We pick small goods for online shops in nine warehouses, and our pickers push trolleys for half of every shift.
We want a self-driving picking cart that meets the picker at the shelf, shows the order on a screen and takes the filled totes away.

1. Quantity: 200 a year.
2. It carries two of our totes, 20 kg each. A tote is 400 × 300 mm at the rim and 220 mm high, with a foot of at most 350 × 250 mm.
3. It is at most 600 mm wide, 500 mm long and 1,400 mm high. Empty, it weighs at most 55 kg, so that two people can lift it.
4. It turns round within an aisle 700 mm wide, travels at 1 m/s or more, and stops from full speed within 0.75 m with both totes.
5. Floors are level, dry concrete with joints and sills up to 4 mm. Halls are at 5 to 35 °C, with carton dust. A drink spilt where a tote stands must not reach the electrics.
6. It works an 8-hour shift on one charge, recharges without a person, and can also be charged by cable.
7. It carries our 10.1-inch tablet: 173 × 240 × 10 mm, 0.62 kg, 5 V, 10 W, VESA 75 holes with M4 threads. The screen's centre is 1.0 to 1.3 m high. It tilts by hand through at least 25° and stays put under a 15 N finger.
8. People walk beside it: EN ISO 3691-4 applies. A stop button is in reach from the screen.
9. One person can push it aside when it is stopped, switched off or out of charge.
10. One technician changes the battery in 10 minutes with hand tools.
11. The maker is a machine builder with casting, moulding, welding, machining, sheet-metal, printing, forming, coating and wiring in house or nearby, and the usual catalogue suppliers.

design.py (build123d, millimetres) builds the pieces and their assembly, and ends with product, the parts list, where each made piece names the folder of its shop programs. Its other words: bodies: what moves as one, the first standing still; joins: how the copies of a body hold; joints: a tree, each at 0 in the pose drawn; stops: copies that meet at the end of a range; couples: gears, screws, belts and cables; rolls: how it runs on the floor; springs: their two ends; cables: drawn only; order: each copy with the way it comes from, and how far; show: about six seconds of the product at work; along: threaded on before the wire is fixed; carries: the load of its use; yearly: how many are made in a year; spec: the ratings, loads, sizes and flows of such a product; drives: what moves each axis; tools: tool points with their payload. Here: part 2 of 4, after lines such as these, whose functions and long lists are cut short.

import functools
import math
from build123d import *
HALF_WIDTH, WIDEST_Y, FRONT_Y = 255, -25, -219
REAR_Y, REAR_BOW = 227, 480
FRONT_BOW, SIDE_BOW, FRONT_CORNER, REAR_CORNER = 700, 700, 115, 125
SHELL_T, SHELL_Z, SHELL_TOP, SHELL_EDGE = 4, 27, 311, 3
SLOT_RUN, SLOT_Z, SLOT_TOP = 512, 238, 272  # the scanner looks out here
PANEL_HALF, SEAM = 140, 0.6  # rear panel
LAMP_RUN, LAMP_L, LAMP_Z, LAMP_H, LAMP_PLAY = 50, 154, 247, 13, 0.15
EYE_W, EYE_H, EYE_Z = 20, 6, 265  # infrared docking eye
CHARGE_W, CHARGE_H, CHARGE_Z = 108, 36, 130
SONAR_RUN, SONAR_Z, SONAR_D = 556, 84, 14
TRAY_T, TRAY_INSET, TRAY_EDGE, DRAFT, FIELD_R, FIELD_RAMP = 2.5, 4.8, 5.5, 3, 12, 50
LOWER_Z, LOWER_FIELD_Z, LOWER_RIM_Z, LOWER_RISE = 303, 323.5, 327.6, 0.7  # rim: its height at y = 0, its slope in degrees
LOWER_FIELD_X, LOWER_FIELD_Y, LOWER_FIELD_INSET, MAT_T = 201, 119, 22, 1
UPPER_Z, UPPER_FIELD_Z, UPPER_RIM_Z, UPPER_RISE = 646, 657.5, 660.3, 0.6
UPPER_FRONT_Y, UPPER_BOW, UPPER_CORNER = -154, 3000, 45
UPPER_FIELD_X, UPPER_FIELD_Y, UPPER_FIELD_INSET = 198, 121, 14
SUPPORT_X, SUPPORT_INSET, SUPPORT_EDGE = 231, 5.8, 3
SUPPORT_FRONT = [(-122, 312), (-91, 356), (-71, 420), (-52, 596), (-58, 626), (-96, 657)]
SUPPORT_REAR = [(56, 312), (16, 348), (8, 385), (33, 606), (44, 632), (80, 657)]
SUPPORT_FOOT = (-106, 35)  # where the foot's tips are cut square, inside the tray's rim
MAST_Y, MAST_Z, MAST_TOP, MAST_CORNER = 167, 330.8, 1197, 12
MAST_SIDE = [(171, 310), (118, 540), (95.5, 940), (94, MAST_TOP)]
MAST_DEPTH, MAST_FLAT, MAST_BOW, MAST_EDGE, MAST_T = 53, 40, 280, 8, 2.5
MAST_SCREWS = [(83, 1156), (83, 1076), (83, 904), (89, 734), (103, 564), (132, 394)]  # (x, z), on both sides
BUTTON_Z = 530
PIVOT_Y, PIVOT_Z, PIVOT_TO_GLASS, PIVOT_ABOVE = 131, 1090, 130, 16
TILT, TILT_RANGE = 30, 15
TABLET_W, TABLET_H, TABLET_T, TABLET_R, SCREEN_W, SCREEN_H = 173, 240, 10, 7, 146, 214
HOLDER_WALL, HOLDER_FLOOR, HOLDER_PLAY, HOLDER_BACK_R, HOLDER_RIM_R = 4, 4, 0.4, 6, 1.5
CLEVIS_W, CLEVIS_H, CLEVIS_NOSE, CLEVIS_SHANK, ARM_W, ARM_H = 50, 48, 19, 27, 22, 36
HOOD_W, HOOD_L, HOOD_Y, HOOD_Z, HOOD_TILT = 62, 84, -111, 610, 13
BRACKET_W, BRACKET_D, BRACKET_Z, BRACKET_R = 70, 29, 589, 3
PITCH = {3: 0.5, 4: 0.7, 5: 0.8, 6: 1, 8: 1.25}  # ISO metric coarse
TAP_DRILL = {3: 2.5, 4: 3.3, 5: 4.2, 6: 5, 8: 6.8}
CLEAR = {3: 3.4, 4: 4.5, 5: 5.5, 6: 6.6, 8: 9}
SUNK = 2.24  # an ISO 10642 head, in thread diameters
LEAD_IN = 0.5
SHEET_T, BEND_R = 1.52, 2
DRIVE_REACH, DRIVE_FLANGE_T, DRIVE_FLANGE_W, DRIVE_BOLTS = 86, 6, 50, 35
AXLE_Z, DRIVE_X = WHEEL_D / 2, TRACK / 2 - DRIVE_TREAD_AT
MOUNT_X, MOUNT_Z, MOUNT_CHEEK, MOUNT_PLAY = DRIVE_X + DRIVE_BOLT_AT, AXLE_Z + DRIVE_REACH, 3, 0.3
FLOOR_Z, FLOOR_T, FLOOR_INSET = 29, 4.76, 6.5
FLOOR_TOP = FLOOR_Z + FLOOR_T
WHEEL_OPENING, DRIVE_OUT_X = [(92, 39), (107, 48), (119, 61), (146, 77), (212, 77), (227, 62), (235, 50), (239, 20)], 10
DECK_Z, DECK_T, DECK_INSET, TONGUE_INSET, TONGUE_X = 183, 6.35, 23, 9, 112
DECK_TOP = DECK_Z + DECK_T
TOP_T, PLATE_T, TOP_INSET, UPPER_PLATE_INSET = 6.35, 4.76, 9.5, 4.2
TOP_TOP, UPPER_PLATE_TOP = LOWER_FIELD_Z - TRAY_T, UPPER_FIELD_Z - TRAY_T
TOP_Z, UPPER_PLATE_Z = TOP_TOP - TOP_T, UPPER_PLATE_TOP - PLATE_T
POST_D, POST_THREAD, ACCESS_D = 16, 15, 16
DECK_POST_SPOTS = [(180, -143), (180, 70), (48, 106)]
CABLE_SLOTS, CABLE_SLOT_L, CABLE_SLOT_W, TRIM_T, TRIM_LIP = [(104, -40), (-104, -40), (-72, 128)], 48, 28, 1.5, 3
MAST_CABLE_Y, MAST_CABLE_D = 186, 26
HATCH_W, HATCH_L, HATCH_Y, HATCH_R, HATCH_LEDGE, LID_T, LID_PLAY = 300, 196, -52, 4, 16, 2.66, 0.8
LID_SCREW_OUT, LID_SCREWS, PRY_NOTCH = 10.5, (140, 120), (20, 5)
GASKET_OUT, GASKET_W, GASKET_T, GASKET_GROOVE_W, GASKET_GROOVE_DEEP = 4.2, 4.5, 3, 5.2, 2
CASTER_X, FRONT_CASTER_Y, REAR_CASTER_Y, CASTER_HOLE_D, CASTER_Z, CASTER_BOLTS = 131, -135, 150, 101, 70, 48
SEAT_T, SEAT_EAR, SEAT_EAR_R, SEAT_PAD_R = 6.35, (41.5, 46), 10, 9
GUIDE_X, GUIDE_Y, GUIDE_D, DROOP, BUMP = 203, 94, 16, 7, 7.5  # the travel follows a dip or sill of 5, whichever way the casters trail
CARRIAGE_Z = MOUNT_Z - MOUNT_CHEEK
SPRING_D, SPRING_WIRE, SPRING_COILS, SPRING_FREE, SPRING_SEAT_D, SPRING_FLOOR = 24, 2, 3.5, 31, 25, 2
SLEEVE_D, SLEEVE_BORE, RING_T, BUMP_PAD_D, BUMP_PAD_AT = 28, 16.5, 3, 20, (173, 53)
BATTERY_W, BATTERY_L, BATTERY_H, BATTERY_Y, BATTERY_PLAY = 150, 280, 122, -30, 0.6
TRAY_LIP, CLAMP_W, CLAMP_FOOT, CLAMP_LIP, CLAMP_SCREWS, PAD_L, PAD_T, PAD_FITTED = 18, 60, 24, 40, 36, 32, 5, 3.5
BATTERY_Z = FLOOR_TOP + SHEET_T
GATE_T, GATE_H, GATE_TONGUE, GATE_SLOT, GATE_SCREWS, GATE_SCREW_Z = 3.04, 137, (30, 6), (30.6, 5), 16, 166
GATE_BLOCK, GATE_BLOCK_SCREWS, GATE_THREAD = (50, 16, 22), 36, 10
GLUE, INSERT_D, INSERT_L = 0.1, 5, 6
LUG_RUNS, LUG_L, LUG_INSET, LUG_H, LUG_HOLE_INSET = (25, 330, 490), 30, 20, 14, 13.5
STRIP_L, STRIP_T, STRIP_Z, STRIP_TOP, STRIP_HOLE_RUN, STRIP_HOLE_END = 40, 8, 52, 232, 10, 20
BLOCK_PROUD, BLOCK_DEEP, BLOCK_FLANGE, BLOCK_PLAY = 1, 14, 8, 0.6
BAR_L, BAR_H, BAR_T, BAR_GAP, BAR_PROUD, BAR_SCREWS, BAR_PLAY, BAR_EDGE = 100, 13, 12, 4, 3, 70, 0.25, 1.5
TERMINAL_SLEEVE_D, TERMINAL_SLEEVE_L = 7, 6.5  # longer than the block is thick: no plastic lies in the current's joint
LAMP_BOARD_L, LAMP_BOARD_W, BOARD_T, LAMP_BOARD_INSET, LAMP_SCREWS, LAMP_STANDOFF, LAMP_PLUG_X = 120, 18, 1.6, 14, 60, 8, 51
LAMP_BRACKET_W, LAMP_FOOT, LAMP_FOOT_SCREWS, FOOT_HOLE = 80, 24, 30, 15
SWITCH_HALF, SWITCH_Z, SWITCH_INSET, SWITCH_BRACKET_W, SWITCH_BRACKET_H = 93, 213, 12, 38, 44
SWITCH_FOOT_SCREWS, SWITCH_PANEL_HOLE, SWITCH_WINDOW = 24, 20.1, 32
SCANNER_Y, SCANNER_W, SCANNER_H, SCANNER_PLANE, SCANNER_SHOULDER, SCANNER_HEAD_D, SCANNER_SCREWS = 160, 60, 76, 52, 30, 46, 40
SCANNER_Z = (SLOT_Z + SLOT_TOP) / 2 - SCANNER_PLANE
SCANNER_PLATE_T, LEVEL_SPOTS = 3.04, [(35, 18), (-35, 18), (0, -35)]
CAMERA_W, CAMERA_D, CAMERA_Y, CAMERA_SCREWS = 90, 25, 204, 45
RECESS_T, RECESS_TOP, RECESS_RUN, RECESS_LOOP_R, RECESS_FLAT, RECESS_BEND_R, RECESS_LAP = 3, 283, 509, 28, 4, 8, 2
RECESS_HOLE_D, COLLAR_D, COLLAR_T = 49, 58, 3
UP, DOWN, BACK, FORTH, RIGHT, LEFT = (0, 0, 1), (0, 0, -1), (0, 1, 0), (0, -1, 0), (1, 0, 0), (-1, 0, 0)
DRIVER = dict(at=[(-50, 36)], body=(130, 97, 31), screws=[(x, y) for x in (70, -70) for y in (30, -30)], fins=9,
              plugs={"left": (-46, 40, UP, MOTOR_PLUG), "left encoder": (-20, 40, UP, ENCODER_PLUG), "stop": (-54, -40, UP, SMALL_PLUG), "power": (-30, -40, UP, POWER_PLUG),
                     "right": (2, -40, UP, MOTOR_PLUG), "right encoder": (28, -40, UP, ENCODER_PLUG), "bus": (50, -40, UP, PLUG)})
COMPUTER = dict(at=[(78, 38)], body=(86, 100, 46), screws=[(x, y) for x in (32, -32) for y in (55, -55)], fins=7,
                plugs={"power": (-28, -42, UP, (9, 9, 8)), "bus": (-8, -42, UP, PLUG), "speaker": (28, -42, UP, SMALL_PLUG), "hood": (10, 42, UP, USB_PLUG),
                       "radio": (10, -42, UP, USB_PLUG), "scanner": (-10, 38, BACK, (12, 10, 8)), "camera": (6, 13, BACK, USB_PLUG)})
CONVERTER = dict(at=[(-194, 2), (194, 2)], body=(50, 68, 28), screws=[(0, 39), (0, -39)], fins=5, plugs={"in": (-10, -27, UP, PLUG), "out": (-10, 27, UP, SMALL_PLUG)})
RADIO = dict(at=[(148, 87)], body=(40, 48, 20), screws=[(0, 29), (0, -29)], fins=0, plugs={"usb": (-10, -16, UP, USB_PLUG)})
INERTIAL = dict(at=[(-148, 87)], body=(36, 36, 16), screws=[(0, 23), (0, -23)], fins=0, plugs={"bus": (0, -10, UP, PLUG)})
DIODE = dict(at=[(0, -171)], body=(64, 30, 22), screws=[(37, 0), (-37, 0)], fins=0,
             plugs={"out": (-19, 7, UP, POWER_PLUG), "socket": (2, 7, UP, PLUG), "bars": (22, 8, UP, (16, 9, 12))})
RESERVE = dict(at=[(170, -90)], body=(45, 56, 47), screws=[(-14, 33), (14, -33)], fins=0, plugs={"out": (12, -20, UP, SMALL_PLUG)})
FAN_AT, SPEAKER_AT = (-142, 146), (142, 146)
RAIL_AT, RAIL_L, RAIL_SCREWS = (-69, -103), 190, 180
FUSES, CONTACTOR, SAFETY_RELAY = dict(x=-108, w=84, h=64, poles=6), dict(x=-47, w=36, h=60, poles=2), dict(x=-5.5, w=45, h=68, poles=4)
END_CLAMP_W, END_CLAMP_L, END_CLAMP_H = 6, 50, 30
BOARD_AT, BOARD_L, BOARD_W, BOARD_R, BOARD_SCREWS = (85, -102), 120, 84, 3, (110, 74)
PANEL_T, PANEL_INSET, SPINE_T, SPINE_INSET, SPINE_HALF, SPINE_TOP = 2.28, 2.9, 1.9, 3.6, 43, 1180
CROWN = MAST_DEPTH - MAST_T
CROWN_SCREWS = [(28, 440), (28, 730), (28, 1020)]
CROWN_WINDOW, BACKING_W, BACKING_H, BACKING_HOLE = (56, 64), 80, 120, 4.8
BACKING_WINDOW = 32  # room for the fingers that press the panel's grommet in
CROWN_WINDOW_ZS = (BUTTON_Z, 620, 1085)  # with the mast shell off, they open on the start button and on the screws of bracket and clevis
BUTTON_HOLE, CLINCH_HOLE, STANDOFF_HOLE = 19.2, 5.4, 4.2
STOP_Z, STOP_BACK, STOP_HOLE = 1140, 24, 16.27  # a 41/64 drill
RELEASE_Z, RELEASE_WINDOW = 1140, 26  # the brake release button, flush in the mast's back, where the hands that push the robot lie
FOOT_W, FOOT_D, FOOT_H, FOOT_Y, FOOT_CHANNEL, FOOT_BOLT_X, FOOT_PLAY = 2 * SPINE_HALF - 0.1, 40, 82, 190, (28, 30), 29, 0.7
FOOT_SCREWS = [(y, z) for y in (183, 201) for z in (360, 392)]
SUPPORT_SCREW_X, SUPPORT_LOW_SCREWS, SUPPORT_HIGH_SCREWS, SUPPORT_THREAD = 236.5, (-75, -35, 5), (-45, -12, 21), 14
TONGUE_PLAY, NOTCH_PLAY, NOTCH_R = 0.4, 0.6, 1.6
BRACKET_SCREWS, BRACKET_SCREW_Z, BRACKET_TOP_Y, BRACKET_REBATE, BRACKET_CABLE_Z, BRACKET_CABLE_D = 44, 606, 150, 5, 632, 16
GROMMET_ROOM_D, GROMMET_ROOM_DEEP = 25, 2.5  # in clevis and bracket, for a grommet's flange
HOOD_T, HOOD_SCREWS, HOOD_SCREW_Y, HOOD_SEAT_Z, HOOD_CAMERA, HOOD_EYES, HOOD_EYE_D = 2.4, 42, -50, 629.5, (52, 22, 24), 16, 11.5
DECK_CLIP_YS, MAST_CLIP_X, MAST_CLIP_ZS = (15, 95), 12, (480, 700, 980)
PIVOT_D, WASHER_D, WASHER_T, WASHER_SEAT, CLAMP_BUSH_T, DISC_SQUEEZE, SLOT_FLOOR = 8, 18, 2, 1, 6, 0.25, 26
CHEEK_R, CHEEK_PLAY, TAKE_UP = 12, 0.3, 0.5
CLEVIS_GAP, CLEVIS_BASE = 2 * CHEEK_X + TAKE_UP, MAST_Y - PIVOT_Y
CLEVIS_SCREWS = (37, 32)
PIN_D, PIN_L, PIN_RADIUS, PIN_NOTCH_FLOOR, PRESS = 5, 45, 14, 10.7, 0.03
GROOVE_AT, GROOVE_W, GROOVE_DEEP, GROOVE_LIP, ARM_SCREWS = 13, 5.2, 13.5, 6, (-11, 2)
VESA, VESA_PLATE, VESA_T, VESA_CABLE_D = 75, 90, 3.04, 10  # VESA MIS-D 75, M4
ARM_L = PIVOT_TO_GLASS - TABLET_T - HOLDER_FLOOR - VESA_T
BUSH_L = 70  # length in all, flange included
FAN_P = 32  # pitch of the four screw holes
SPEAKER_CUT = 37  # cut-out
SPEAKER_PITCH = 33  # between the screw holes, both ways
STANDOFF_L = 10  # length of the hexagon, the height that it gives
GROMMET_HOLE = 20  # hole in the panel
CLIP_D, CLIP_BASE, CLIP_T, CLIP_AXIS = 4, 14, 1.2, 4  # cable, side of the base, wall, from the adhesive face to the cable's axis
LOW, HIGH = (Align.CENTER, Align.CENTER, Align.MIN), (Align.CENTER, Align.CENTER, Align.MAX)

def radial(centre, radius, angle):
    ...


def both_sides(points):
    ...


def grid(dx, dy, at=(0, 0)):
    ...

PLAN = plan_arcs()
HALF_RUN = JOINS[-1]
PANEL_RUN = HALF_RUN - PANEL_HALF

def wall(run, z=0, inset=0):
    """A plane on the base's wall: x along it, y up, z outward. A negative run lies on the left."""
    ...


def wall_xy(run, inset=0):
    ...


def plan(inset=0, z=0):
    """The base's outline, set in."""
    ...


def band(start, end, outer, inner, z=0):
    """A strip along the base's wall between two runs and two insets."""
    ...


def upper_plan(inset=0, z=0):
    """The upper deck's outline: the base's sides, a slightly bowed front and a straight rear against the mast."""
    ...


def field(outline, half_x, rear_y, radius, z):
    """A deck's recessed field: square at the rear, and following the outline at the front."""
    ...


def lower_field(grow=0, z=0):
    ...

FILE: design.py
def upper_field(grow=0, z=0):
    bow = Face(Wire.make_circle(UPPER_BOW - UPPER_FIELD_INSET + grow, Plane((0, UPPER_FRONT_Y + UPPER_BOW, 0))))
    return field(bow, UPPER_FIELD_X + grow, UPPER_FIELD_Y + grow, FIELD_R + grow, z)


def tray_body(outline, recess, low, floor, rim, rise, less=0, under=0):
    """A tray as a solid, with z = 0 at its skirt's edge. less: a wall's thickness taken off; under: run on below the edge."""
    lean, ramp, high = math.tan(math.radians(DRAFT)), math.tan(math.radians(FIELD_RAMP)), rim - low + 6
    with BuildPart() as body:
        loft([outline(less + z * lean, z) for z in (-under, high)], ruled=True)
        split(bisect_by=Plane((0, 0, rim - low - less)).rotated((rise, 0, 0)), keep=Keep.BOTTOM)
        fillet(body.faces().sort_by(Axis.Z)[-1].edges(), TRAY_EDGE - less)
        loft([recess(less * math.tan(math.radians(45 - FIELD_RAMP / 2)) + z * ramp, floor - low - less + z) for z in (0, rim - floor + 3)], ruled=True, mode=Mode.SUBTRACT)
    return body.part


@functools.cache
def lower_body(less=0, under=0):
    return tray_body(lambda inset, z: plan(TRAY_INSET + inset, z), lower_field, LOWER_Z, LOWER_FIELD_Z, LOWER_RIM_Z, LOWER_RISE, less, under)


@functools.cache
def upper_body(less=0, under=0):
    return tray_body(upper_plan, upper_field, UPPER_Z, UPPER_FIELD_Z, UPPER_RIM_Z, UPPER_RISE, less, under)


def mast_outline(inset=0, z=0):
    """The mast seen from behind; y is the height above the floor."""
    foot, hip, neck, top = MAST_SIDE
    with BuildSketch(Plane.XY.offset(z)) as outline:
        with BuildLine():
            upper = Line(top, neck)
            waist = TangentArc(neck, hip, tangent=upper % 1)
            TangentArc(hip, foot, tangent=waist % 1)
            mirror(about=Plane.YZ)
            for x, y in (foot, top):
                Line((-x, y), (x, y))
        make_face()
        fillet(outline.vertices().group_by(Axis.Y)[-1], MAST_CORNER)
        if inset:
            offset(amount=-inset, kind=Kind.INTERSECTION)
    return outline.sketch.face()


@functools.cache
def mast_body(less=0, under=0):
    """The mast as a solid, with z from its face to its back. It runs on past the foot."""
    lean, depth, reach = math.tan(math.radians(DRAFT)), MAST_DEPTH - less, MAST_SIDE[0][0] + 5
    with BuildSketch(Plane.XZ) as section:
        with BuildLine():
            flat = Line((-MAST_FLAT, depth), (MAST_FLAT, depth))
            bow = JernArc(flat @ 1, flat % 1, MAST_BOW - less, -math.degrees(math.asin((reach - MAST_FLAT) / (MAST_BOW - less))))
            other = mirror(bow, about=Plane.YZ)
            Polyline(bow @ 1, (reach, -20), (-reach, -20), (-reach, (bow @ 1).Y))
        make_face()
    with BuildPart() as body:
        loft([mast_outline(less + z * lean, z) for z in (-under, depth + 2)], ruled=True)
        extrude(section.sketch, MAST_TOP + 10, dir=(0, 1, 0), mode=Mode.INTERSECT)
        back = [f for f in body.faces() if f.normal_at().Z > 0.5]
        rim = [e for f in back for e in f.edges() if abs(abs(e.center().X) - MAST_FLAT) > 0.01 and e.center().Y > MAST_Z]
        fillet(rim, MAST_EDGE - less)
    return body.part


def support_outline():
    """A side support from the side, in (y, z), run on past both ends: on each edge a straight between flaring arcs."""
    with BuildSketch() as outline:
        with BuildLine():
            for edge in (SUPPORT_FRONT, SUPPORT_REAR):
                straight = Line(edge[2], edge[3])
                for way, (a, b, c) in ((-1, edge[2::-1]), (1, edge[3:])):
                    first = TangentArc(a, b, tangent=straight % 0 * way)
                    TangentArc(b, c, tangent=first % 1)
            for k in (0, -1):
                Line(SUPPORT_FRONT[k], SUPPORT_REAR[k])
        make_face()
    return outline.sketch.face()


def belt(circles):
    """The outline drawn round circles (x, y, radius), which are given anticlockwise."""
    ahead = circles[1:] + circles[:1]
    turns = [math.atan2(b[1] - a[1], b[0] - a[0]) - math.acos((a[2] - b[2]) / math.dist(a[:2], b[:2])) for a, b in zip(circles, ahead)]
    edges = []
    for a, b, before, turn in zip(circles, ahead, turns[-1:] + turns, turns):
        sweep = (turn - before) % math.tau
        edges.append(Edge.make_three_point_arc(*(radial(a, a[2], before + f * sweep) for f in (0, 0.5, 1))))
        edges.append(Edge.make_line(radial(a, a[2], turn), radial(b, b[2], turn)))
    return Face(Wire(edges))


def bent(corners, thickness):
    """The section of a sheet that is folded square at each corner of its middle line."""
    ways = [(Vector(b) - Vector(a)).normalized() for a, b in zip(corners, corners[1:])]
    lefts = [Vector(-w.Y, w.X) * thickness / 2 for w in ways]
    shifts = [lefts[0], *(a + b for a, b in zip(lefts, lefts[1:])), lefts[-1]]
    sides = {side: [Vector(c) + s * side for c, s in zip(corners, shifts)] for side in (1, -1)}
    section = Face(Wire.make_polygon(sides[-1] + sides[1][::-1]))
    for k, (a, b) in enumerate(zip(ways, ways[1:]), 1):
        turn = round(a.cross(b).Z)
        for side, radius in ((turn, BEND_R), (-turn, BEND_R + thickness)):
            section = section.fillet_2d(radius, [section.vertices().sort_by_distance(sides[side][k])[0]])
    return section


def drilled_depth(d, depth):
    return depth + 3 * PITCH[d]


@functools.cache
def tapped(d, depth):
    """A blind tapped hole from the origin down: lead-in, thread, the tap drill's run and its point."""
    r, core, deep = d / 2, TAP_DRILL[d] / 2, drilled_depth(d, depth)
    section = [(0, 0), (r + LEAD_IN, 0), (r, -LEAD_IN), (r, -depth), (core, -depth), (core, -deep), (0, -deep - 0.6 * core)]
    return Solid.revolve(Face(Wire.make_polygon([(x, 0, z) for x, z in section])), 360, Axis.Z)


def facing(point, way):
    """A place at a point, with z along a way: a screw's head lies that way."""
    return Location(Plane(origin=point, z_dir=way))


def spot(place):
    return place.position.X, place.position.Y


# ---------------------------------------------------------------- places
MAST = Location(Plane((0, MAST_Y, 0), LEFT, BACK))
DRIVES = [Location(Plane((side * DRIVE_X, 0, AXLE_Z), UP, (side, 0, 0))) for side in (1, -1)]
MOUNT_SPOTS = both_sides([(MOUNT_X, 0)])
DRIVE_BOLT_SPOTS, GUIDE_SPOTS, BUMP_PAD_SPOTS = grid(2 * MOUNT_X, DRIVE_BOLTS), grid(2 * GUIDE_X, 2 * GUIDE_Y), grid(*(2 * v for v in BUMP_PAD_AT))
CARRIAGES = [Pos(0, 0, CARRIAGE_Z) * Rot(0, 0, turn) for turn in (0, 180)]
SPRING_Z, BUSH_BOTTOM = CARRIAGE_Z + SPRING_FLOOR, CARRIAGE_Z - BUSH_L

SEAT_EARS = [(SEAT_EAR[0], -SEAT_EAR[1]), (-SEAT_EAR[0], SEAT_EAR[1])]
CASTERS = both_sides([(CASTER_X, REAR_CASTER_Y), (CASTER_X, FRONT_CASTER_Y)])
SEATS = [Pos(x, y, CASTER_Z) if x * y > 0 else Pos(x, y, CASTER_Z + SEAT_T) * Rot(0, 180, 0) for x, y in CASTERS]
SEAT_POST_SPOTS = [spot(seat * Pos(ear)) for seat in SEATS for ear in SEAT_EARS]
DECK_POSTS = both_sides(DECK_POST_SPOTS)

CLAMP_LEG = BATTERY_L / 2 + SHEET_T / 2
CLAMP_HOLES = both_sides([(CLAMP_SCREWS / 2, CLAMP_LEG + FOOT_HOLE)])
CLAMP = Pos(0, BATTERY_Y, BATTERY_Z) * Rot(0, 0, 180)
CLAMP_SPOTS = [spot(CLAMP * Pos(hole)) for hole in CLAMP_HOLES]
GATE_Y = BATTERY_Y + BATTERY_L / 2 + PAD_FITTED
GATE = Location(Plane((0, GATE_Y, BATTERY_Z), LEFT, BACK))
GATE_HOLES, GATE_SLOT_Y = both_sides([(GATE_SCREWS / 2, GATE_SCREW_Z - BATTERY_Z)]), GATE_Y + GATE_T + 0.1 - GATE_SLOT[1] / 2
GATE_BLOCK_SPOTS = both_sides([(GATE_BLOCK_SCREWS / 2, GATE_Y - GATE_BLOCK[1] / 2)])
LID_HOLES = grid(HATCH_W + 2 * LID_SCREW_OUT, LID_SCREWS[1]) + grid(LID_SCREWS[0], HATCH_L + 2 * LID_SCREW_OUT)
LID_SPOTS = [(x, HATCH_Y + y) for x, y in LID_HOLES]

LUGS = [wall(side * run, FLOOR_TOP, SHELL_T + GLUE).location for run in LUG_RUNS for side in (1, -1)]
LUG_SPOTS = [wall_xy(side * run, LUG_HOLE_INSET) for run in LUG_RUNS for side in (1, -1)]
STRIP_H = STRIP_TOP - STRIP_Z
STRIPS = [wall(side * PANEL_RUN, STRIP_Z + STRIP_H / 2, SHELL_T + GLUE).location * Rot(0, 0, 90 - 90 * side) for side in (1, -1)]
PANEL_SCREWS = [(side * (PANEL_RUN + STRIP_HOLE_RUN), z) for side in (1, -1) for z in (STRIP_Z + STRIP_HOLE_END, STRIP_TOP - STRIP_HOLE_END)]
CHARGE = wall(0, CHARGE_Z).location
BAR_YS = [(BAR_H + BAR_GAP) / 2, -(BAR_H + BAR_GAP) / 2]
BAR_HOLES = grid(BAR_SCREWS, BAR_H + BAR_GAP)


def lamp_place(side):
    """The middle of a lamp board's lit face, on a chord behind its lens."""
    middle = side * (LAMP_RUN + LAMP_L / 2)
    a, b = (wall(middle + run, LAMP_Z, LAMP_BOARD_INSET).origin for run in (-LAMP_BOARD_L / 2, LAMP_BOARD_L / 2))
    return Location(Plane((a + b) / 2, b - a, (b - a).cross(Vector(UP))))


def on_deck(place):
    """Under an upright plane on the drive deck: x along it, y inward, z up."""
    return Location(Plane((*spot(place), DECK_TOP), Plane(place).x_dir, UP))


LAMPS = [lamp_place(side) for side in (1, -1)]
LAMP_BRACKETS = [on_deck(place * Pos(0, 0, SHEET_T - BOARD_T - LAMP_STANDOFF)) for place in LAMPS]
SWITCHES = [wall(side * (HALF_RUN - SWITCH_HALF), SWITCH_Z, SWITCH_INSET).location for side in (1, -1)]
SWITCH_BRACKETS = [on_deck(place) for place in SWITCHES]
BRACKET_FOOT_SPOTS = [spot(place * Pos(side * span / 2, FOOT_HOLE)) for places, span in ((LAMP_BRACKETS, LAMP_FOOT_SCREWS), (SWITCH_BRACKETS, SWITCH_FOOT_SCREWS))
                      for place in places for side in (1, -1)]
UNIT_SPOTS = [(x + dx, y + dy) for unit in (DRIVER, COMPUTER, CONVERTER, RADIO, INERTIAL, DIODE, RESERVE) for x, y in unit["at"] for dx, dy in unit["screws"]]
RAIL_SPOTS = [(RAIL_AT[0] + side * RAIL_SCREWS / 2, RAIL_AT[1]) for side in (1, -1)]
END_CLAMP_SPOTS = [(module["x"] + side * (module["w"] + END_CLAMP_W) / 2, RAIL_AT[1]) for module, side in ((FUSES, -1), (SAFETY_RELAY, 1))]
LEVEL_SCREW_SPOTS = [(x, SCANNER_Y + y) for x, y in LEVEL_SPOTS]
SCANNER_HOLES = grid(SCANNER_SCREWS, SCANNER_SCREWS)[::3]
CAMERA_SPOTS = both_sides([(CAMERA_SCREWS / 2, CAMERA_Y)])
BOARD_SPOTS = grid(*BOARD_SCREWS, BOARD_AT)
BOARD_Z = DECK_TOP + STANDOFF_L
FAN_SPOTS, SPEAKER_SPOTS = grid(FAN_P, FAN_P, FAN_AT), grid(SPEAKER_PITCH, SPEAKER_PITCH, SPEAKER_AT)
FAN_PLACE = Pos(*FAN_AT, DECK_TOP) * Rot(0, 0, -90)
DECK_THREADS = {4: UNIT_SPOTS + RAIL_SPOTS + BRACKET_FOOT_SPOTS + LEVEL_SCREW_SPOTS, 3: BOARD_SPOTS + FAN_SPOTS + SPEAKER_SPOTS}

SUPPORT_LOW_SPOTS, SUPPORT_HIGH_SPOTS = (both_sides([(SUPPORT_SCREW_X, y) for y in ys]) for ys in (SUPPORT_LOW_SCREWS, SUPPORT_HIGH_SCREWS))
FOOT_BOLT_SPOTS = both_sides([(FOOT_BOLT_X, FOOT_Y)])
UPPER_SCREW_SPOTS = SUPPORT_HIGH_SPOTS + both_sides([(BRACKET_SCREWS / 2, BRACKET_TOP_Y)])
CLEVIS_HOLES = grid(*CLEVIS_SCREWS, (0, PIVOT_Z))
GROMMET_SPOTS = [(0, PIVOT_Z), (0, BRACKET_CABLE_Z)]
(NECK_X, NECK_Z), (HEAD_X, _) = MAST_SIDE[2:]
FLANK = Vector(1, (NECK_X - HEAD_X) / (MAST_TOP - NECK_Z), math.tan(math.radians(DRAFT)))  # square to the mast's left flank, as the mast is drawn
STOP_ON_FLANK = Location(Plane((HEAD_X + FLANK.Y * (MAST_TOP - STOP_Z) - FLANK.Z * STOP_BACK, STOP_Z, STOP_BACK), FLANK.cross(Vector(BACK)), FLANK))
WEB_GROMMET = facing((SPINE_HALF + (SPINE_T - PANEL_T) / 2, STOP_Z, STOP_BACK), RIGHT)  # the stop button's lead enters the spine here
BRACKET_HOLES = both_sides([(BRACKET_SCREWS / 2, BRACKET_SCREW_Z)])
HOOD = Pos(0, HOOD_Y, HOOD_Z) * Rot(HOOD_TILT, 0, 0)
HOOD_SPOTS = both_sides([(HOOD_SCREWS / 2, HOOD_SCREW_Y)])
HOOD_CAMERA_HOLES = both_sides([(HOOD_EYES, HOOD_T + HOOD_CAMERA[1] / 2)])
MAST_CLIP_Y = MAST_Y + CROWN - SPINE_T - CLIP_AXIS
CLIPS = [Pos(0, y, UPPER_PLATE_Z) * Rot(0, 180, 0) for y in DECK_CLIP_YS]
CLIPS += [MAST * Pos(side * MAST_CLIP_X, z, CROWN - SPINE_T) * Rot(0, 180, 0) for z in MAST_CLIP_ZS for side in (1, -1)]

PIVOT = Pos(0, PIVOT_Y, PIVOT_Z)
ARM = PIVOT * Rot(90 - TILT, 0, 0)  # z along the arm to the glass, y up the tablet
PIN_AT = radial((0, 0), PIN_RADIUS, math.radians(-TILT))
PIN_NOTCH_W = 2 * PIN_RADIUS * math.sin(math.radians(TILT_RANGE)) + PIN_D
VESA_HOLES = grid(VESA, VESA)
LEVEL_FITTED = SCANNER_Z - SCANNER_PLATE_T - DECK_TOP
POST_LENGTHS = {"guide": DECK_Z - FLOOR_TOP, "caster": CASTER_Z - FLOOR_TOP, "seat": DECK_Z - CASTER_Z - SEAT_T, "deck": TOP_Z - DECK_TOP,
                "sleeve": BUSH_BOTTOM - DROOP - RING_T - FLOOR_TOP}


# ---------------------------------------------------------------- made: shell
def shell_windows():
    """Square windows in the shell: (first run, last run, middle height, height)."""
    lamps = [(LAMP_RUN, LAMP_RUN + LAMP_L, LAMP_Z, LAMP_H), (-LAMP_RUN - LAMP_L, -LAMP_RUN, LAMP_Z, LAMP_H)]
    return lamps + [(-EYE_W / 2, EYE_W / 2, EYE_Z, EYE_H), (-CHARGE_W / 2, CHARGE_W / 2, CHARGE_Z, CHARGE_H)]


def outer_rim(part, end):
    """The outer edges of a wall's top (-1) or bottom (0) face."""
    edges = part.edges().group_by(Axis.Z)[end].filter_by(GeomType.CIRCLE)
    return [e for e in edges if min(abs(e.radius - r) for _, r, _, _ in PLAN) < 0.01]


def make_shell():
    """One sheet wrapped round the base. Its ends meet in the brow over the scanner's slot."""
    with BuildPart() as shell:
        extrude(plan(), SHELL_TOP - SHELL_Z, dir=UP)
        extrude(plan(SHELL_T), SHELL_TOP - SHELL_Z, dir=UP, mode=Mode.SUBTRACT)
        fillet(outer_rim(shell, 0) + outer_rim(shell, -1), SHELL_EDGE)
        extrude(band(SLOT_RUN, 2 * HALF_RUN - SLOT_RUN, -1, SHELL_T + 1, SLOT_Z - SHELL_Z), SLOT_TOP - SLOT_Z, dir=UP, mode=Mode.SUBTRACT)
        extrude(band(PANEL_RUN, 2 * HALF_RUN - PANEL_RUN, -1, SHELL_T + 1), SLOT_TOP - SHELL_Z - 1, dir=UP, mode=Mode.SUBTRACT)  # for the rear panel
        for start, end, z, high in shell_windows():
            extrude(band(start, end, -1, SHELL_T + 1, z - high / 2 - SHELL_Z), high, dir=UP, mode=Mode.SUBTRACT)
        with Locations(*[wall(side * SONAR_RUN, SONAR_Z - SHELL_Z).location for side in (1, -1)]):
            Cylinder(SONAR_D / 2, 4 * SHELL_T, mode=Mode.SUBTRACT)
    return shell.part


def panel_holes():
    """Round holes in the rear panel: (run from its middle, height, diameter)."""
    screws = [(math.copysign(HALF_RUN - abs(run), -run), z, CLEAR[4]) for run, z in PANEL_SCREWS]
    return screws + both_sides([(SWITCH_HALF, SWITCH_Z, SWITCH_WINDOW)])


CAMERA_WINDOW = (CAMERA_W - 2, CAMERA_D + 4, DECK_TOP + CAMERA_D / 2)  # width, height, middle height
VENT_L, VENT_H, VENT_ZS = 120, 5, (70, 82, 94, 106)


def make_rear_panel():
    with BuildPart() as panel:
        extrude(band(PANEL_RUN + SEAM, 2 * HALF_RUN - PANEL_RUN - SEAM, 0, SHELL_T), SLOT_Z - SHELL_Z, dir=UP)
        fillet(outer_rim(panel, 0), SHELL_EDGE)
        for wide, high, z in [CAMERA_WINDOW, *((VENT_L, VENT_H, z) for z in VENT_ZS)]:
            extrude(band(HALF_RUN - wide / 2, HALF_RUN + wide / 2, -1, SHELL_T + 1, z - high / 2 - SHELL_Z), high, dir=UP, mode=Mode.SUBTRACT)
        for run, z, d in panel_holes():
            with Locations(wall(HALF_RUN + run, z - SHELL_Z).location):
                Cylinder(d / 2, 4 * SHELL_T, mode=Mode.SUBTRACT)
    return panel.part


def make_lamp_lens():
    """The right lens; turned over, it is the left one."""
    high = LAMP_H - 2 * LAMP_PLAY
    with BuildPart() as lens:
        extrude(band(LAMP_RUN + LAMP_PLAY, LAMP_RUN + LAMP_L - LAMP_PLAY, 0, SHELL_T, -high / 2), high, dir=UP)
    return lens.part


def bowed(bow):
    """All that lies inside a bonding face: z = 0 at its crown, y up."""
    radius = bow - SHELL_T - GLUE
    return Solid.make_cylinder(radius, 1000, Plane((0, -500, -radius), DOWN, BACK))


def make_shell_lug():
    with BuildPart() as lug:
        Box(LUG_L, LUG_H, LUG_INSET - SHELL_T - GLUE, align=(Align.CENTER, Align.MIN, Align.MAX))
        fillet(lug.edges().filter_by(Axis.Y).group_by(Axis.Z)[0], 5)
        add(bowed(SIDE_BOW), mode=Mode.INTERSECT)
        with Locations(facing((0, 0, SHELL_T + GLUE - LUG_HOLE_INSET), FORTH)):
            Hole(INSERT_D / 2)
    return lug.part


def make_seam_strip():
    """Half of it is bonded behind the shell's end; the rear panel is screwed to the other half."""
    radius = REAR_BOW - SHELL_T - GLUE
    with BuildPart() as strip:
        Box(STRIP_L, STRIP_H, STRIP_T, align=HIGH)
        add(bowed(REAR_BOW), mode=Mode.INTERSECT)
        with Locations(Pos(0, 0, -radius) * Rot(0, math.degrees(STRIP_HOLE_RUN / REAR_BOW), 0)):
            with Locations(*[(0, side * (STRIP_H / 2 - STRIP_HOLE_END), radius) for side in (1, -1)]):
                Hole(INSERT_D / 2)
    return strip.part


RECESS_END = wall_xy(RECESS_RUN, SHELL_T + 3 * GLUE)


def recess_bends():
    """The recess wall's right half, from behind the scanner outward: the loop's angle, the angle of the bend back, and the length of the last straight."""
    bend_r, centres = RECESS_BEND_R + RECESS_T, RECESS_LOOP_R + RECESS_T + RECESS_BEND_R
    sight, span = Vector(RECESS_END) - Vector(0, SCANNER_Y), math.hypot(centres, RECESS_FLAT)
    turn = math.degrees(math.acos(bend_r / span) - math.atan2(RECESS_FLAT, centres))  # so that the straight lies along the line of sight to the slot's end
    return turn + math.degrees(math.atan2(sight.Y, sight.X)), turn, sight.length - math.sqrt(span**2 - bend_r**2)


def recess_face(back):
    """The right half of the wall's face toward the scanner, set back."""
    loop, turn, straight = recess_bends()
    with BuildLine() as face:
        head = JernArc((0, SCANNER_Y - RECESS_LOOP_R - back), RIGHT, RECESS_LOOP_R + back, loop)
        flat = Line(head @ 1, head @ 1 + head % 1 * RECESS_FLAT)
        bend = JernArc(flat @ 1, flat % 1, RECESS_BEND_R + RECESS_T - back, -turn)
        last = Line(bend @ 1, bend @ 1 + bend % 1 * straight)
    return face.line, last @ 1


def make_recess_wall():
    (front, a), (behind, b) = recess_face(0), recess_face(RECESS_T)
    with BuildPart() as part:
        with BuildSketch():
            with BuildLine():
                add([front, behind])
                Line(a, b)
                mirror(about=Plane.YZ)
            make_face()
        extrude(amount=RECESS_TOP - SLOT_Z, dir=UP)
    return part.part


def recess_outline():
    """All that lies inside the shell and ahead of the recess wall, with a lap behind the wall."""
    behind, end = recess_face(RECESS_T + RECESS_LAP)
    with BuildSketch() as outline:
        with BuildLine():
            add(behind)
            Polyline(end, (HALF_WIDTH, end.Y), (HALF_WIDTH, HALF_WIDTH), (0, HALF_WIDTH))
            mirror(about=Plane.YZ)
        make_face()
        add(plan(SHELL_T + GLUE), mode=Mode.INTERSECT)
    return outline.sketch.face()


def make_recess_floor():
    with BuildPart() as floor:
        extrude(recess_outline(), RECESS_T, dir=UP)
        with Locations((0, SCANNER_Y)):
            Hole(RECESS_HOLE_D / 2)
    return floor.part


def make_recess_roof():
    with BuildPart() as roof:
        extrude(recess_outline(), RECESS_T, dir=UP)
    return roof.part


def make_scanner_collar():
    """Foam, between the scanner's shoulder and the recess floor."""
    return ring(COLLAR_D, SCANNER_HEAD_D + 1, COLLAR_T)


def make_charge_block():
    """z = 0 at the shell's face. Its flange is bonded to the shell from inside."""
    with BuildPart() as block:
        with BuildSketch(Plane.XY.offset(-BLOCK_DEEP)):  # flange
            RectangleRounded(CHARGE_W + 2 * BLOCK_FLANGE, CHARGE_H + 2 * BLOCK_FLANGE, 4)
        extrude(amount=BLOCK_DEEP)
        add(bowed(FRONT_BOW).moved(Pos(0, 0, -SHELL_T - GLUE)), mode=Mode.INTERSECT)
        with BuildSketch(Plane.XY.offset(-BLOCK_DEEP)):
            RectangleRounded(CHARGE_W - 2 * BLOCK_PLAY, CHARGE_H - BLOCK_PLAY, 1)
        extrude(amount=BLOCK_DEEP + BLOCK_PROUD)
        with Locations(*[(0, y, BLOCK_PROUD + BAR_PROUD - BAR_T) for y in BAR_YS]):
            Box(BAR_L + 2 * BAR_PLAY, BAR_H + 2 * BAR_PLAY, BAR_T, align=LOW, mode=Mode.SUBTRACT)
        for x, y in BAR_HOLES:
            with Locations((x, y)):
                Hole((CLEAR[4] if x > 0 else TERMINAL_SLEEVE_D + 2 * BAR_PLAY) / 2)
    return block.part


BAR_THREAD = 7


def make_charge_bar():
    with BuildPart() as bar:
        with BuildSketch(Plane.YZ):
            with Locations((0, BAR_T / 2)):
                RectangleRounded(BAR_H, BAR_T, BAR_EDGE)
        extrude(amount=BAR_L / 2, both=True)
        with Locations(*[facing((side * BAR_SCREWS / 2, 0, 0), DOWN) for side in (1, -1)]):
            add(tapped(4, BAR_THREAD), mode=Mode.SUBTRACT)
    return bar.part


def make_terminal_sleeve():
    return ring(TERMINAL_SLEEVE_D, CLEAR[4], TERMINAL_SLEEVE_L, FINE_EDGE)


# ---------------------------------------------------------------- made: decks and side supports
NOTCH_Z = TOP_TOP - LOWER_Z - NOTCH_PLAY / 2


def support_notch(side):
    """The notch in the lower tray's rim that a support's foot fills."""
    with BuildSketch() as notch:
        with Locations((side * (SUPPORT_X - NOTCH_PLAY + 15), sum(SUPPORT_FOOT) / 2)):
            RectangleRounded(30, SUPPORT_FOOT[1] - SUPPORT_FOOT[0] + 2 * NOTCH_PLAY, NOTCH_R)
    return notch.sketch.face()


def foot_opening():
    with BuildSketch() as opening:
        with Locations((0, FOOT_Y)):
            RectangleRounded(FOOT_W + 2 * FOOT_PLAY, FOOT_D + 2 * FOOT_PLAY, NOTCH_R)
    return opening.sketch.face()


def hatch_outline(grow=0, y=HATCH_Y):
    with BuildSketch() as outline:
        with Locations((0, y)):
            RectangleRounded(HATCH_W + 2 * grow, HATCH_L + 2 * grow, HATCH_R + grow)
    return outline.sketch.face()


def make_hatch_lid():
    with BuildPart() as lid:
        extrude(hatch_outline(HATCH_LEDGE, 0), LID_T, dir=UP)
        with BuildSketch():  # to pry it up, outside the gasket
            with Locations((0, -HATCH_L / 2 - HATCH_LEDGE)):
                SlotOverall(PRY_NOTCH[0], 2 * PRY_NOTCH[1])
        extrude(amount=LID_T, mode=Mode.SUBTRACT)
        with Locations(*[(x, y, LID_T) for x, y in LID_HOLES]):
            CounterSinkHole(CLEAR[3] / 2, SUNK * 3 / 2, counter_sink_angle=90)
    return lid.part


def round_hatch(width, y=HATCH_Y):
    """A strip round the hatch, where its gasket lies."""
    return hatch_outline(GASKET_OUT + width / 2, y) - hatch_outline(GASKET_OUT - width / 2, y)


def make_hatch_gasket():
    with BuildPart() as gasket:
        extrude(round_hatch(GASKET_W, 0), GASKET_T, dir=UP)
    return gasket.part


def make_lower_tray():
    with BuildPart() as tray:
        add(lower_body())
        add(lower_body(TRAY_T, 2), mode=Mode.SUBTRACT)
        for opening in (support_notch(1), support_notch(-1), foot_opening(), hatch_outline(HATCH_LEDGE + LID_PLAY)):
            extrude(opening.moved(Pos(0, 0, NOTCH_Z)), 20, dir=UP, mode=Mode.SUBTRACT)
        with Locations(*DECK_POSTS):  # to reach the deck screws
            Hole(ACCESS_D / 2)
    return tray.part


def make_deck_mat():
    with BuildPart() as mat:
        extrude(lower_field(-0.5), MAT_T, dir=UP)
    return mat.part


def make_upper_tray():
    """Bonded over the deck plate's screws. The deck comes off with its supports, whose screws are reached through the hatch."""
    with BuildPart() as tray:
        add(upper_body())
        add(upper_body(TRAY_T, 2), mode=Mode.SUBTRACT)
    return tray.part


UPPER_WINDOWS, WINDOW_D = both_sides([(x, y) for x in (75, 160) for y in (-90, -5, 80)]), 56


def make_deck_plate():
    with BuildPart() as plate:
        extrude(upper_plan(UPPER_PLATE_INSET), PLATE_T, dir=UP)
        with Locations(*UPPER_WINDOWS):
            Hole(WINDOW_D / 2)
        with Locations(*[(x, y, PLATE_T) for x, y in UPPER_SCREW_SPOTS]):
            CounterSinkHole(CLEAR[5] / 2, SUNK * 5 / 2, counter_sink_angle=90)
        with Locations(*HOOD_SPOTS):
            Hole(4 / 2)
    return plate.part


TONGUE_INSET_TOP = TRAY_INSET + TRAY_T + 2 * TONGUE_PLAY
SUPPORT_SHOULDER = UPPER_Z - TONGUE_PLAY


def side_cylinder(inset, z):
    return Solid.make_cylinder(SIDE_BOW - inset, 500, Plane((*PLAN[2][0], z), LEFT, UP))

@functools.cache
def make_right_support():
    """Flat inside, and bowed outside so that it lies flush with both decks. x and y as in the robot, z = 0 at its foot."""
    with BuildPart() as support:
        extrude(Plane.YZ.offset(SUPPORT_X) * support_outline().moved(Pos(0, -TOP_TOP)), 30, dir=RIGHT)
        add(side_cylinder(SUPPORT_INSET, -50), mode=Mode.INTERSECT)
        flanks = [f for f in support.faces() if abs(f.normal_at().X) > 0.9]
        fillet([e for f in flanks for e in f.edges() if e.bounding_box().size.Z > 1], SUPPORT_EDGE)
        Box(1000, 1000, UPPER_PLATE_Z - TOP_TOP, align=LOW, mode=Mode.INTERSECT)
        for y, side in zip(SUPPORT_FOOT, (Align.MAX, Align.MIN)):
            with Locations((SUPPORT_X, y, 0)):
                Box(60, 40, 30, align=(Align.CENTER, side, Align.CENTER), mode=Mode.SUBTRACT)
        rebate = side_cylinder(0, SUPPORT_SHOULDER - TOP_TOP) - side_cylinder(TONGUE_INSET_TOP, SUPPORT_SHOULDER - TOP_TOP)
        add(rebate, mode=Mode.SUBTRACT)  # the upper tray's skirt lies here
        with Locations(*[facing((SUPPORT_SCREW_X, y, 0), DOWN) for y in SUPPORT_LOW_SCREWS], *[Pos(SUPPORT_SCREW_X, y, UPPER_PLATE_Z - TOP_TOP) for y in SUPPORT_HIGH_SCREWS]):
            add(tapped(5, SUPPORT_THREAD), mode=Mode.SUBTRACT)
    return support.part


def make_left_support():
    return mirror(make_right_support(), Plane.YZ)


BRACKET_H, BRACKET_THREAD = UPPER_PLATE_Z - BRACKET_Z, 13


def make_deck_bracket():
    """Holds the upper deck to the mast. y = 0 on the mast's face, z = 0 at its underside."""
    with BuildPart() as bracket:
        Box(BRACKET_W, BRACKET_D, BRACKET_H, align=(Align.CENTER, Align.MAX, Align.MIN))
        fillet(bracket.edges().filter_by(Axis.Y).group_by(Axis.Z)[0], BRACKET_R)
        with Locations((0, 0, SUPPORT_SHOULDER - BRACKET_Z)):  # for the tray's skirt
            Box(BRACKET_W, 2 * BRACKET_REBATE, BRACKET_H, align=LOW, mode=Mode.SUBTRACT)
        with Locations(facing((0, 0, BRACKET_CABLE_Z - BRACKET_Z), BACK)):
            CounterBoreHole(BRACKET_CABLE_D / 2, GROMMET_ROOM_D / 2, GROMMET_ROOM_DEEP)
        with Locations(*[facing((x, 0, z - BRACKET_Z), BACK) for x, z in BRACKET_HOLES], *[Pos(x, BRACKET_TOP_Y - MAST_Y, BRACKET_H) for x, _ in BRACKET_HOLES]):
            add(tapped(5, BRACKET_THREAD), mode=Mode.SUBTRACT)
    return bracket.part


def make_camera_hood():
    """z = 0 on its sloping underside, y = 0 at its front. The deck plate closes its top."""
    level = HOOD.inverse()
    with BuildPart() as hood:
        with BuildSketch():
            with Locations((0, HOOD_L / 2)):
                RectangleRounded(HOOD_W, HOOD_L, 3)
        extrude(amount=60)
        with Locations((0, HOOD_L / 2, HOOD_T)):
            Box(HOOD_W - 2 * HOOD_T, HOOD_L - 2 * HOOD_T, 60, align=LOW, mode=Mode.SUBTRACT)
        seats = [level * Pos(x, y, HOOD_SEAT_Z) for x, y in HOOD_SPOTS]
        with Locations(*seats):  # screw bosses
            Cylinder(7, 60)
            Cylinder(CLEAR[4] / 2, 60, mode=Mode.SUBTRACT)
            Cylinder(4.2, 20, align=HIGH, mode=Mode.SUBTRACT)
        split(bisect_by=Plane.XY, keep=Keep.TOP)
        split(bisect_by=Plane(level * Pos(0, 0, UPPER_PLATE_Z)), keep=Keep.BOTTOM)
        with Locations(*[facing((k * HOOD_EYES, 0, HOOD_T + HOOD_CAMERA[2] / 2), FORTH) for k in (-1, 0, 1)]):
            Hole(HOOD_EYE_D / 2, HOOD_T)
        with Locations(*HOOD_CAMERA_HOLES):
            Hole(CLEAR[3] / 2, HOOD_T)
        with Locations((0, HOOD_L, 14)):  # cable notch
            Box(7, 4 * HOOD_T, 20, align=LOW, mode=Mode.SUBTRACT)
    return hood.part


# ---------------------------------------------------------------- made: mast (x across, y the height above the floor, z from its face back)
def above_foot(top=MAST_TOP + 1):
    return Solid.make_box(1000, top - MAST_Z, 200, Plane((-500, MAST_Z, -100)))


SHELL_SCREW_HOLE = 5.5  # for M4, with room for the plastic to grow


def make_mast_shell():
    with BuildPart() as shell:
        add(mast_body())
        add(mast_body(MAST_T, 2), mode=Mode.SUBTRACT)
        add(above_foot(), mode=Mode.INTERSECT)
        with Locations(*both_sides(CROWN_SCREWS)):
            Hole(SHELL_SCREW_HOLE / 2)
        with Locations((0, RELEASE_Z)):
            Hole(RELEASE_WINDOW / 2)
        with Locations(STOP_ON_FLANK):
            Hole(STOP_HOLE / 2, 2 * MAST_T)
    return shell.part


def make_mast_panel():
    holes = [(both_sides(MAST_SCREWS) + CLEVIS_HOLES, CLEAR[4]), (BRACKET_HOLES, CLEAR[5]), ([(0, BUTTON_Z)], BUTTON_HOLE), (GROMMET_SPOTS, GROMMET_HOLE)]
    with BuildPart() as panel:
        extrude(mast_outline(PANEL_INSET), PANEL_T, dir=UP)
        add(above_foot(), mode=Mode.INTERSECT)
        for spots, d in holes:
            with Locations(*spots):
                Hole(d / 2)
    return panel.part


def make_backing_plate():
    """Spreads the clevis's moment over the mast panel."""
    with BuildPart() as plate:
        with BuildSketch():
            RectangleRounded(BACKING_W, BACKING_H, 6)
        extrude(amount=PLATE_T)
        Hole(BACKING_WINDOW / 2)
        with GridLocations(*CLEVIS_SCREWS, 2, 2):
            Hole(BACKING_HOLE / 2)
    return plate.part


def crown_window(z):
    with BuildSketch() as window:
        with Locations((0, z)):
            RectangleRounded(*CROWN_WINDOW, 8)
    return window.sketch.face()


SPINE_SECTION = [(x * side, z) for side, run in ((-1, 1), (1, -1)) for x, z in
                 [(180, PANEL_T + SPINE_T / 2), (SPINE_HALF + SPINE_T / 2, PANEL_T + SPINE_T / 2), (SPINE_HALF + SPINE_T / 2, CROWN - SPINE_T / 2)][::run]]


def make_mast_spine():
    with BuildPart() as spine:
        extrude(Plane.XZ * bent(SPINE_SECTION, SPINE_T), SPINE_TOP, dir=BACK)
        extrude(mast_outline(SPINE_INSET), MAST_DEPTH, dir=UP, mode=Mode.INTERSECT)
        add(above_foot(), mode=Mode.INTERSECT)
        with Locations(*both_sides(MAST_SCREWS + CROWN_SCREWS)):
            Hole(CLINCH_HOLE / 2)
        with Locations((0, RELEASE_Z)):
            Hole(BUTTON_HOLE / 2)
        with Locations(WEB_GROMMET):
            Cylinder(GROMMET_HOLE / 2, 4 * SPINE_T, mode=Mode.SUBTRACT)
        for z in CROWN_WINDOW_ZS:
            extrude(crown_window(z), MAST_DEPTH, dir=UP, mode=Mode.SUBTRACT)
        with Locations(*[facing((0, z, y - MAST_Y), RIGHT) for y, z in FOOT_SCREWS]):
            Hole(CLEAR[5] / 2)
    return spine.part


FOOT_THREAD, FOOT_SIDE_THREAD = 18, 12


def make_mast_foot():
    with BuildPart() as foot:
        Box(FOOT_W, FOOT_D, FOOT_H, align=LOW)
        chamfer(foot.edges().filter_by(Axis.Y).group_by(Axis.Z)[-1], 2 * LEAD_IN)
        with Locations((0, -FOOT_D / 2)):  # the harness rises through this channel
            Box(FOOT_CHANNEL[0], 2 * FOOT_CHANNEL[1], FOOT_H, align=LOW, mode=Mode.SUBTRACT)
        with Locations(*[facing((x, 0, 0), DOWN) for x, _ in FOOT_BOLT_SPOTS]):
            add(tapped(8, FOOT_THREAD), mode=Mode.SUBTRACT)
        with Locations(*[facing((side * FOOT_W / 2, y - FOOT_Y, z - TOP_TOP), (side, 0, 0)) for side in (1, -1) for y, z in FOOT_SCREWS]):
            add(tapped(5, FOOT_SIDE_THREAD), mode=Mode.SUBTRACT)
    return foot.part


# ---------------------------------------------------------------- made: tablet hinge (about the pivot, which runs along x)
CLEVIS_THREAD, ARM_THREAD, PIN_DRILL, PIN_RUN_OUT = 10, 11, 4.8, 1


def clevis_outline():
    """From the side, in (y, z): a square shank that tapers to a round nose."""
    neck = CLEVIS_BASE - CLEVIS_SHANK
    reach, rise = math.hypot(neck, CLEVIS_H / 2), math.atan2(CLEVIS_H / 2, neck)
    y, z = radial((0, 0), CLEVIS_NOSE, rise + math.acos(CLEVIS_NOSE / reach))
    with BuildSketch() as outline:
        with BuildLine():
            Polyline((y, -z), (neck, -CLEVIS_H / 2), (CLEVIS_BASE, -CLEVIS_H / 2), (CLEVIS_BASE, CLEVIS_H / 2), (neck, CLEVIS_H / 2), (y, z))
            ThreePointArc((y, z), (-CLEVIS_NOSE, 0), (y, -z))
        make_face()
        fillet([v for v in outline.vertices() if abs(v.X - neck) < 0.01], 15)
    return outline.sketch.face()


def make_clevis():
    with BuildPart() as clevis:
        extrude(Plane.YZ * clevis_outline(), CLEVIS_W / 2, both=True)
        with Locations((-TAKE_UP / 2, SLOT_FLOOR)):
            Box(CLEVIS_GAP, 100, 100, align=(Align.CENTER, Align.MAX, Align.CENTER), mode=Mode.SUBTRACT)
        with Locations(facing((0, 0, 0), RIGHT)):
            Hole(PIVOT_D / 2)  # tapped in the right ear
        with Locations(facing((-CLEVIS_W / 2, 0, 0), LEFT)):  # for the clamp bush
            CounterSinkHole(WASHER_D / 2, WASHER_D / 2 + LEAD_IN, CLEVIS_W / 2, 90)
        with Locations(facing((-CLEVIS_W / 2, *PIN_AT), LEFT)):  # the stop pin is pressed to the end of the reamed hole
            CounterSinkHole((PIN_D - PRESS) / 2, PIN_D / 2 + LEAD_IN, PIN_L, 90)
            Hole(PIN_DRILL / 2, PIN_L + PIN_RUN_OUT)
        with Locations(facing((0, CLEVIS_BASE, 0), BACK)):
            Hole(GROMMET_ROOM_D / 2, CLEVIS_BASE - SLOT_FLOOR)
        with Locations(*[facing((x, CLEVIS_BASE, z), BACK) for x, z in grid(*CLEVIS_SCREWS)]):
            add(tapped(4, CLEVIS_THREAD), mode=Mode.SUBTRACT)
    return clevis.part


def arm_outline():
    with BuildSketch() as outline:
        Circle(ARM_H / 2)
        Rectangle(ARM_H, ARM_L, align=(Align.CENTER, Align.MIN))
    return outline.sketch.face()


def pin_notch():
    """Open toward the mast. Its flanks meet the stop pin at the ends of the tilt."""
    with BuildSketch() as notch:
        with Locations((0, -PIN_NOTCH_FLOOR)):
            RectangleRounded(PIN_NOTCH_W, ARM_H / 2, PIN_D / 2, align=(Align.CENTER, Align.MAX))
    return notch.sketch.face()


ARM_BORE, WASHER_SEAT_D = PIVOT_D + 0.2, WASHER_D + 0.2


def make_tablet_arm():
    with BuildPart() as arm:
        extrude(Plane.YZ * arm_outline(), ARM_W / 2, both=True)
        with Locations(*[facing((side * ARM_W / 2, 0, 0), (side, 0, 0)) for side in (1, -1)]):
            CounterBoreHole(ARM_BORE / 2, WASHER_SEAT_D / 2, WASHER_SEAT)
        extrude(Plane.YZ.offset(-ARM_W / 2) * pin_notch(), ARM_W, dir=RIGHT, mode=Mode.SUBTRACT)
        with Locations((-ARM_W / 2, GROOVE_AT, 0)):  # cable groove
            Box(2 * GROOVE_DEEP, GROOVE_W, 3 * ARM_L, mode=Mode.SUBTRACT)
        with Locations((-ARM_W / 2, GROOVE_AT, -GROOVE_LIP)):  # the groove's outer lip ends square, short of the round end
            Box(2 * GROOVE_DEEP, ARM_H, ARM_H, align=(Align.CENTER, Align.MIN, Align.MAX), mode=Mode.SUBTRACT)
        with Locations(*[(0, y, ARM_L) for y in ARM_SCREWS]):
            add(tapped(4, ARM_THREAD), mode=Mode.SUBTRACT)
    return arm.part


def ring(outer, bore, length, edge=0):
    with BuildPart() as part:
        Cylinder(outer / 2, length, align=LOW)
        Hole(bore / 2)
        if edge:
            chamfer(part.edges().filter_by(GeomType.CIRCLE), edge)
    return part.part


CLAMP_BUSH_D, FRICTION_WASHER_D, FINE_EDGE = WASHER_D - 0.06, WASHER_D - 0.2, 0.3


def make_clamp_bush():
    return ring(CLAMP_BUSH_D, ARM_BORE, CLAMP_BUSH_T, FINE_EDGE)


def make_friction_washer():
    """The chamfers of its outer face lead it between the cheek plates."""
    with BuildPart() as washer:
        add(ring(FRICTION_WASHER_D, ARM_BORE, WASHER_T))
        chamfer(washer.edges().filter_by(GeomType.CIRCLE).group_by(Axis.Z)[-1], LEAD_IN)
    return washer.part


def make_cheek_plate():
    """Its straight end is pushed home against the fork's floor."""
    with BuildPart() as plate:
        with BuildSketch():
            Circle(CHEEK_R)
            Rectangle(SLOT_FLOOR - GLUE, 2 * CHEEK_R, align=(Align.MIN, Align.CENTER))
        extrude(amount=SHEET_T)
        for centre, d in (((0, 0), PIVOT_D), (PIN_AT, PIN_D)):
            with Locations(centre):
                Hole((d + CHEEK_PLAY) / 2)
    return plate.part


ARM_END_HOLES, TABLET_CABLE_AT = [(0, PIVOT_ABOVE + y) for y in ARM_SCREWS], (0, PIVOT_ABOVE + GROOVE_AT)
HEAD_ROOM_D = 9


def make_tablet_plate():
    with BuildPart() as plate:
        with BuildSketch():
            RectangleRounded(VESA_PLATE, VESA_PLATE, (VESA_PLATE - VESA) / 2)
        extrude(amount=VESA_T)
        with Locations(*VESA_HOLES, *ARM_END_HOLES):
            Hole(CLEAR[4] / 2)
        with Locations(TABLET_CABLE_AT):
            Hole(VESA_CABLE_D / 2)
    return plate.part


def holder_outline(grow):
    with BuildSketch() as outline:
        RectangleRounded(TABLET_W + 2 * grow, TABLET_H + 2 * grow, TABLET_R + grow)
    return outline.sketch.face()


def make_tablet_holder():
    with BuildPart() as holder:
        extrude(holder_outline(HOLDER_PLAY + HOLDER_WALL), HOLDER_FLOOR + TABLET_T)
        fillet(holder.edges().group_by(Axis.Z)[0], HOLDER_BACK_R)
        fillet(holder.edges().group_by(Axis.Z)[-1], HOLDER_RIM_R)
        extrude(holder_outline(HOLDER_PLAY).moved(Pos(0, 0, HOLDER_FLOOR)), TABLET_T, mode=Mode.SUBTRACT)
        with Locations(*VESA_HOLES):
            Hole(CLEAR[4] / 2)
        with Locations(*ARM_END_HOLES, TABLET_CABLE_AT):
            Hole(HEAD_ROOM_D / 2)
    return holder.part


# ---------------------------------------------------------------- made: chassis
def gate_slot(y=GATE_SLOT_Y):
    with BuildSketch() as slot:
        with Locations((0, y)):
            Rectangle(*GATE_SLOT)
    return slot.sketch.face()


def make_floor_plate():
    with BuildPart() as plate:
        extrude(plan(FLOOR_INSET), FLOOR_T, dir=UP)
        with BuildSketch() as openings:
            Polygon(*[(x, -y) for x, y in WHEEL_OPENING], *WHEEL_OPENING[::-1], align=None)
            fillet(openings.vertices(), 8)
            with Locations(Location(CASTERS[0], math.degrees(math.atan2(REAR_CASTER_Y - REAR_Y + REAR_BOW, CASTER_X)))):  # the rear casters' holes open to the rim
                Rectangle(CASTER_HOLE_D, CASTER_HOLE_D / 2, align=(Align.MIN, Align.CENTER))
            mirror(about=Plane.YZ)
            add(gate_slot())
        extrude(amount=FLOOR_T, dir=UP, mode=Mode.SUBTRACT)
        for spots, d in ((CASTERS, CASTER_HOLE_D), (GUIDE_SPOTS + SEAT_POST_SPOTS, CLEAR[6]), (LUG_SPOTS, CLEAR[4]), (CLAMP_SPOTS, 4)):  # each lug's insert bears on the plate
            with Locations(*spots):
                Hole(d / 2)
    return plate.part


def make_drive_deck():
    """Bears on the drives' springs, and carries the electronics. The drive bolts' heads rise into its holes at full bump."""
    with BuildPart() as deck:
        with BuildSketch() as outline:
            add(plan(TONGUE_INSET))
            Rectangle(2 * TONGUE_X, 2 * REAR_Y, align=(Align.CENTER, Align.MIN), mode=Mode.INTERSECT)
            add(plan(DECK_INSET))
            fillet([v for v in outline.vertices() if abs(abs(v.X) - TONGUE_X) < 0.01], 5)
            with Locations(*CABLE_SLOTS):
                SlotOverall(CABLE_SLOT_L, CABLE_SLOT_W, mode=Mode.SUBTRACT)
        extrude(amount=DECK_T, dir=UP)
        holes = [(GUIDE_SPOTS, CLEAR[6]), (DRIVE_BOLT_SPOTS, ACCESS_D), (GATE_BLOCK_SPOTS, CLEAR[4]), (CAMERA_SPOTS, CLEAR[3]),
                 ([FAN_AT, SPEAKER_AT], SPEAKER_CUT), *((spots, d) for d, spots in DECK_THREADS.items())]
        for spots, d in holes:
            with Locations(*spots):
                Hole(d / 2)
        with Locations(*[(x, y, DECK_T) for x, y in SEAT_POST_SPOTS], *[facing((x, y, 0), DOWN) for x, y in DECK_POSTS]):
            CounterSinkHole(CLEAR[6] / 2, SUNK * 6 / 2, counter_sink_angle=90)
    return deck.part


def make_top_plate():
    with BuildPart() as plate:
        extrude(plan(TOP_INSET), TOP_T, dir=UP)
        extrude(hatch_outline(), TOP_T, dir=UP, mode=Mode.SUBTRACT)
        extrude(round_hatch(GASKET_GROOVE_W).moved(Pos(0, 0, TOP_T)), GASKET_GROOVE_DEEP, dir=DOWN, mode=Mode.SUBTRACT)
        for spots, d in ((LID_SPOTS, 3), (SUPPORT_LOW_SPOTS, CLEAR[5]), (FOOT_BOLT_SPOTS, CLEAR[8]), ([(0, MAST_CABLE_Y)], MAST_CABLE_D)):
            with Locations(*spots):
                Hole(d / 2)
        with Locations(*[(x, y, TOP_T) for x, y in DECK_POSTS]):
            CounterSinkHole(CLEAR[6] / 2, SUNK * 6 / 2, counter_sink_angle=90)
    return plate.part


def post(d, length):
    """A round post, tapped M6 at both ends."""
    with BuildPart() as part:
        Cylinder(d / 2, length, align=LOW)
        chamfer(part.edges().filter_by(GeomType.CIRCLE), LEAD_IN)
        with Locations((0, 0, length), facing((0, 0, 0), DOWN)):
            add(tapped(6, POST_THREAD), mode=Mode.SUBTRACT)
    return part.part


def make_guide_post():
    """It floats in its screw holes until its bush has lined it up: both its screws are driven after the deck is on."""
    return post(GUIDE_D, POST_LENGTHS["guide"])


def make_seat_post():
    return post(POST_D, POST_LENGTHS["seat"])


def make_deck_post():
    return post(POST_D, POST_LENGTHS["deck"])


def make_caster_post():
    return ring(POST_D, CLEAR[6], POST_LENGTHS["caster"], LEAD_IN)
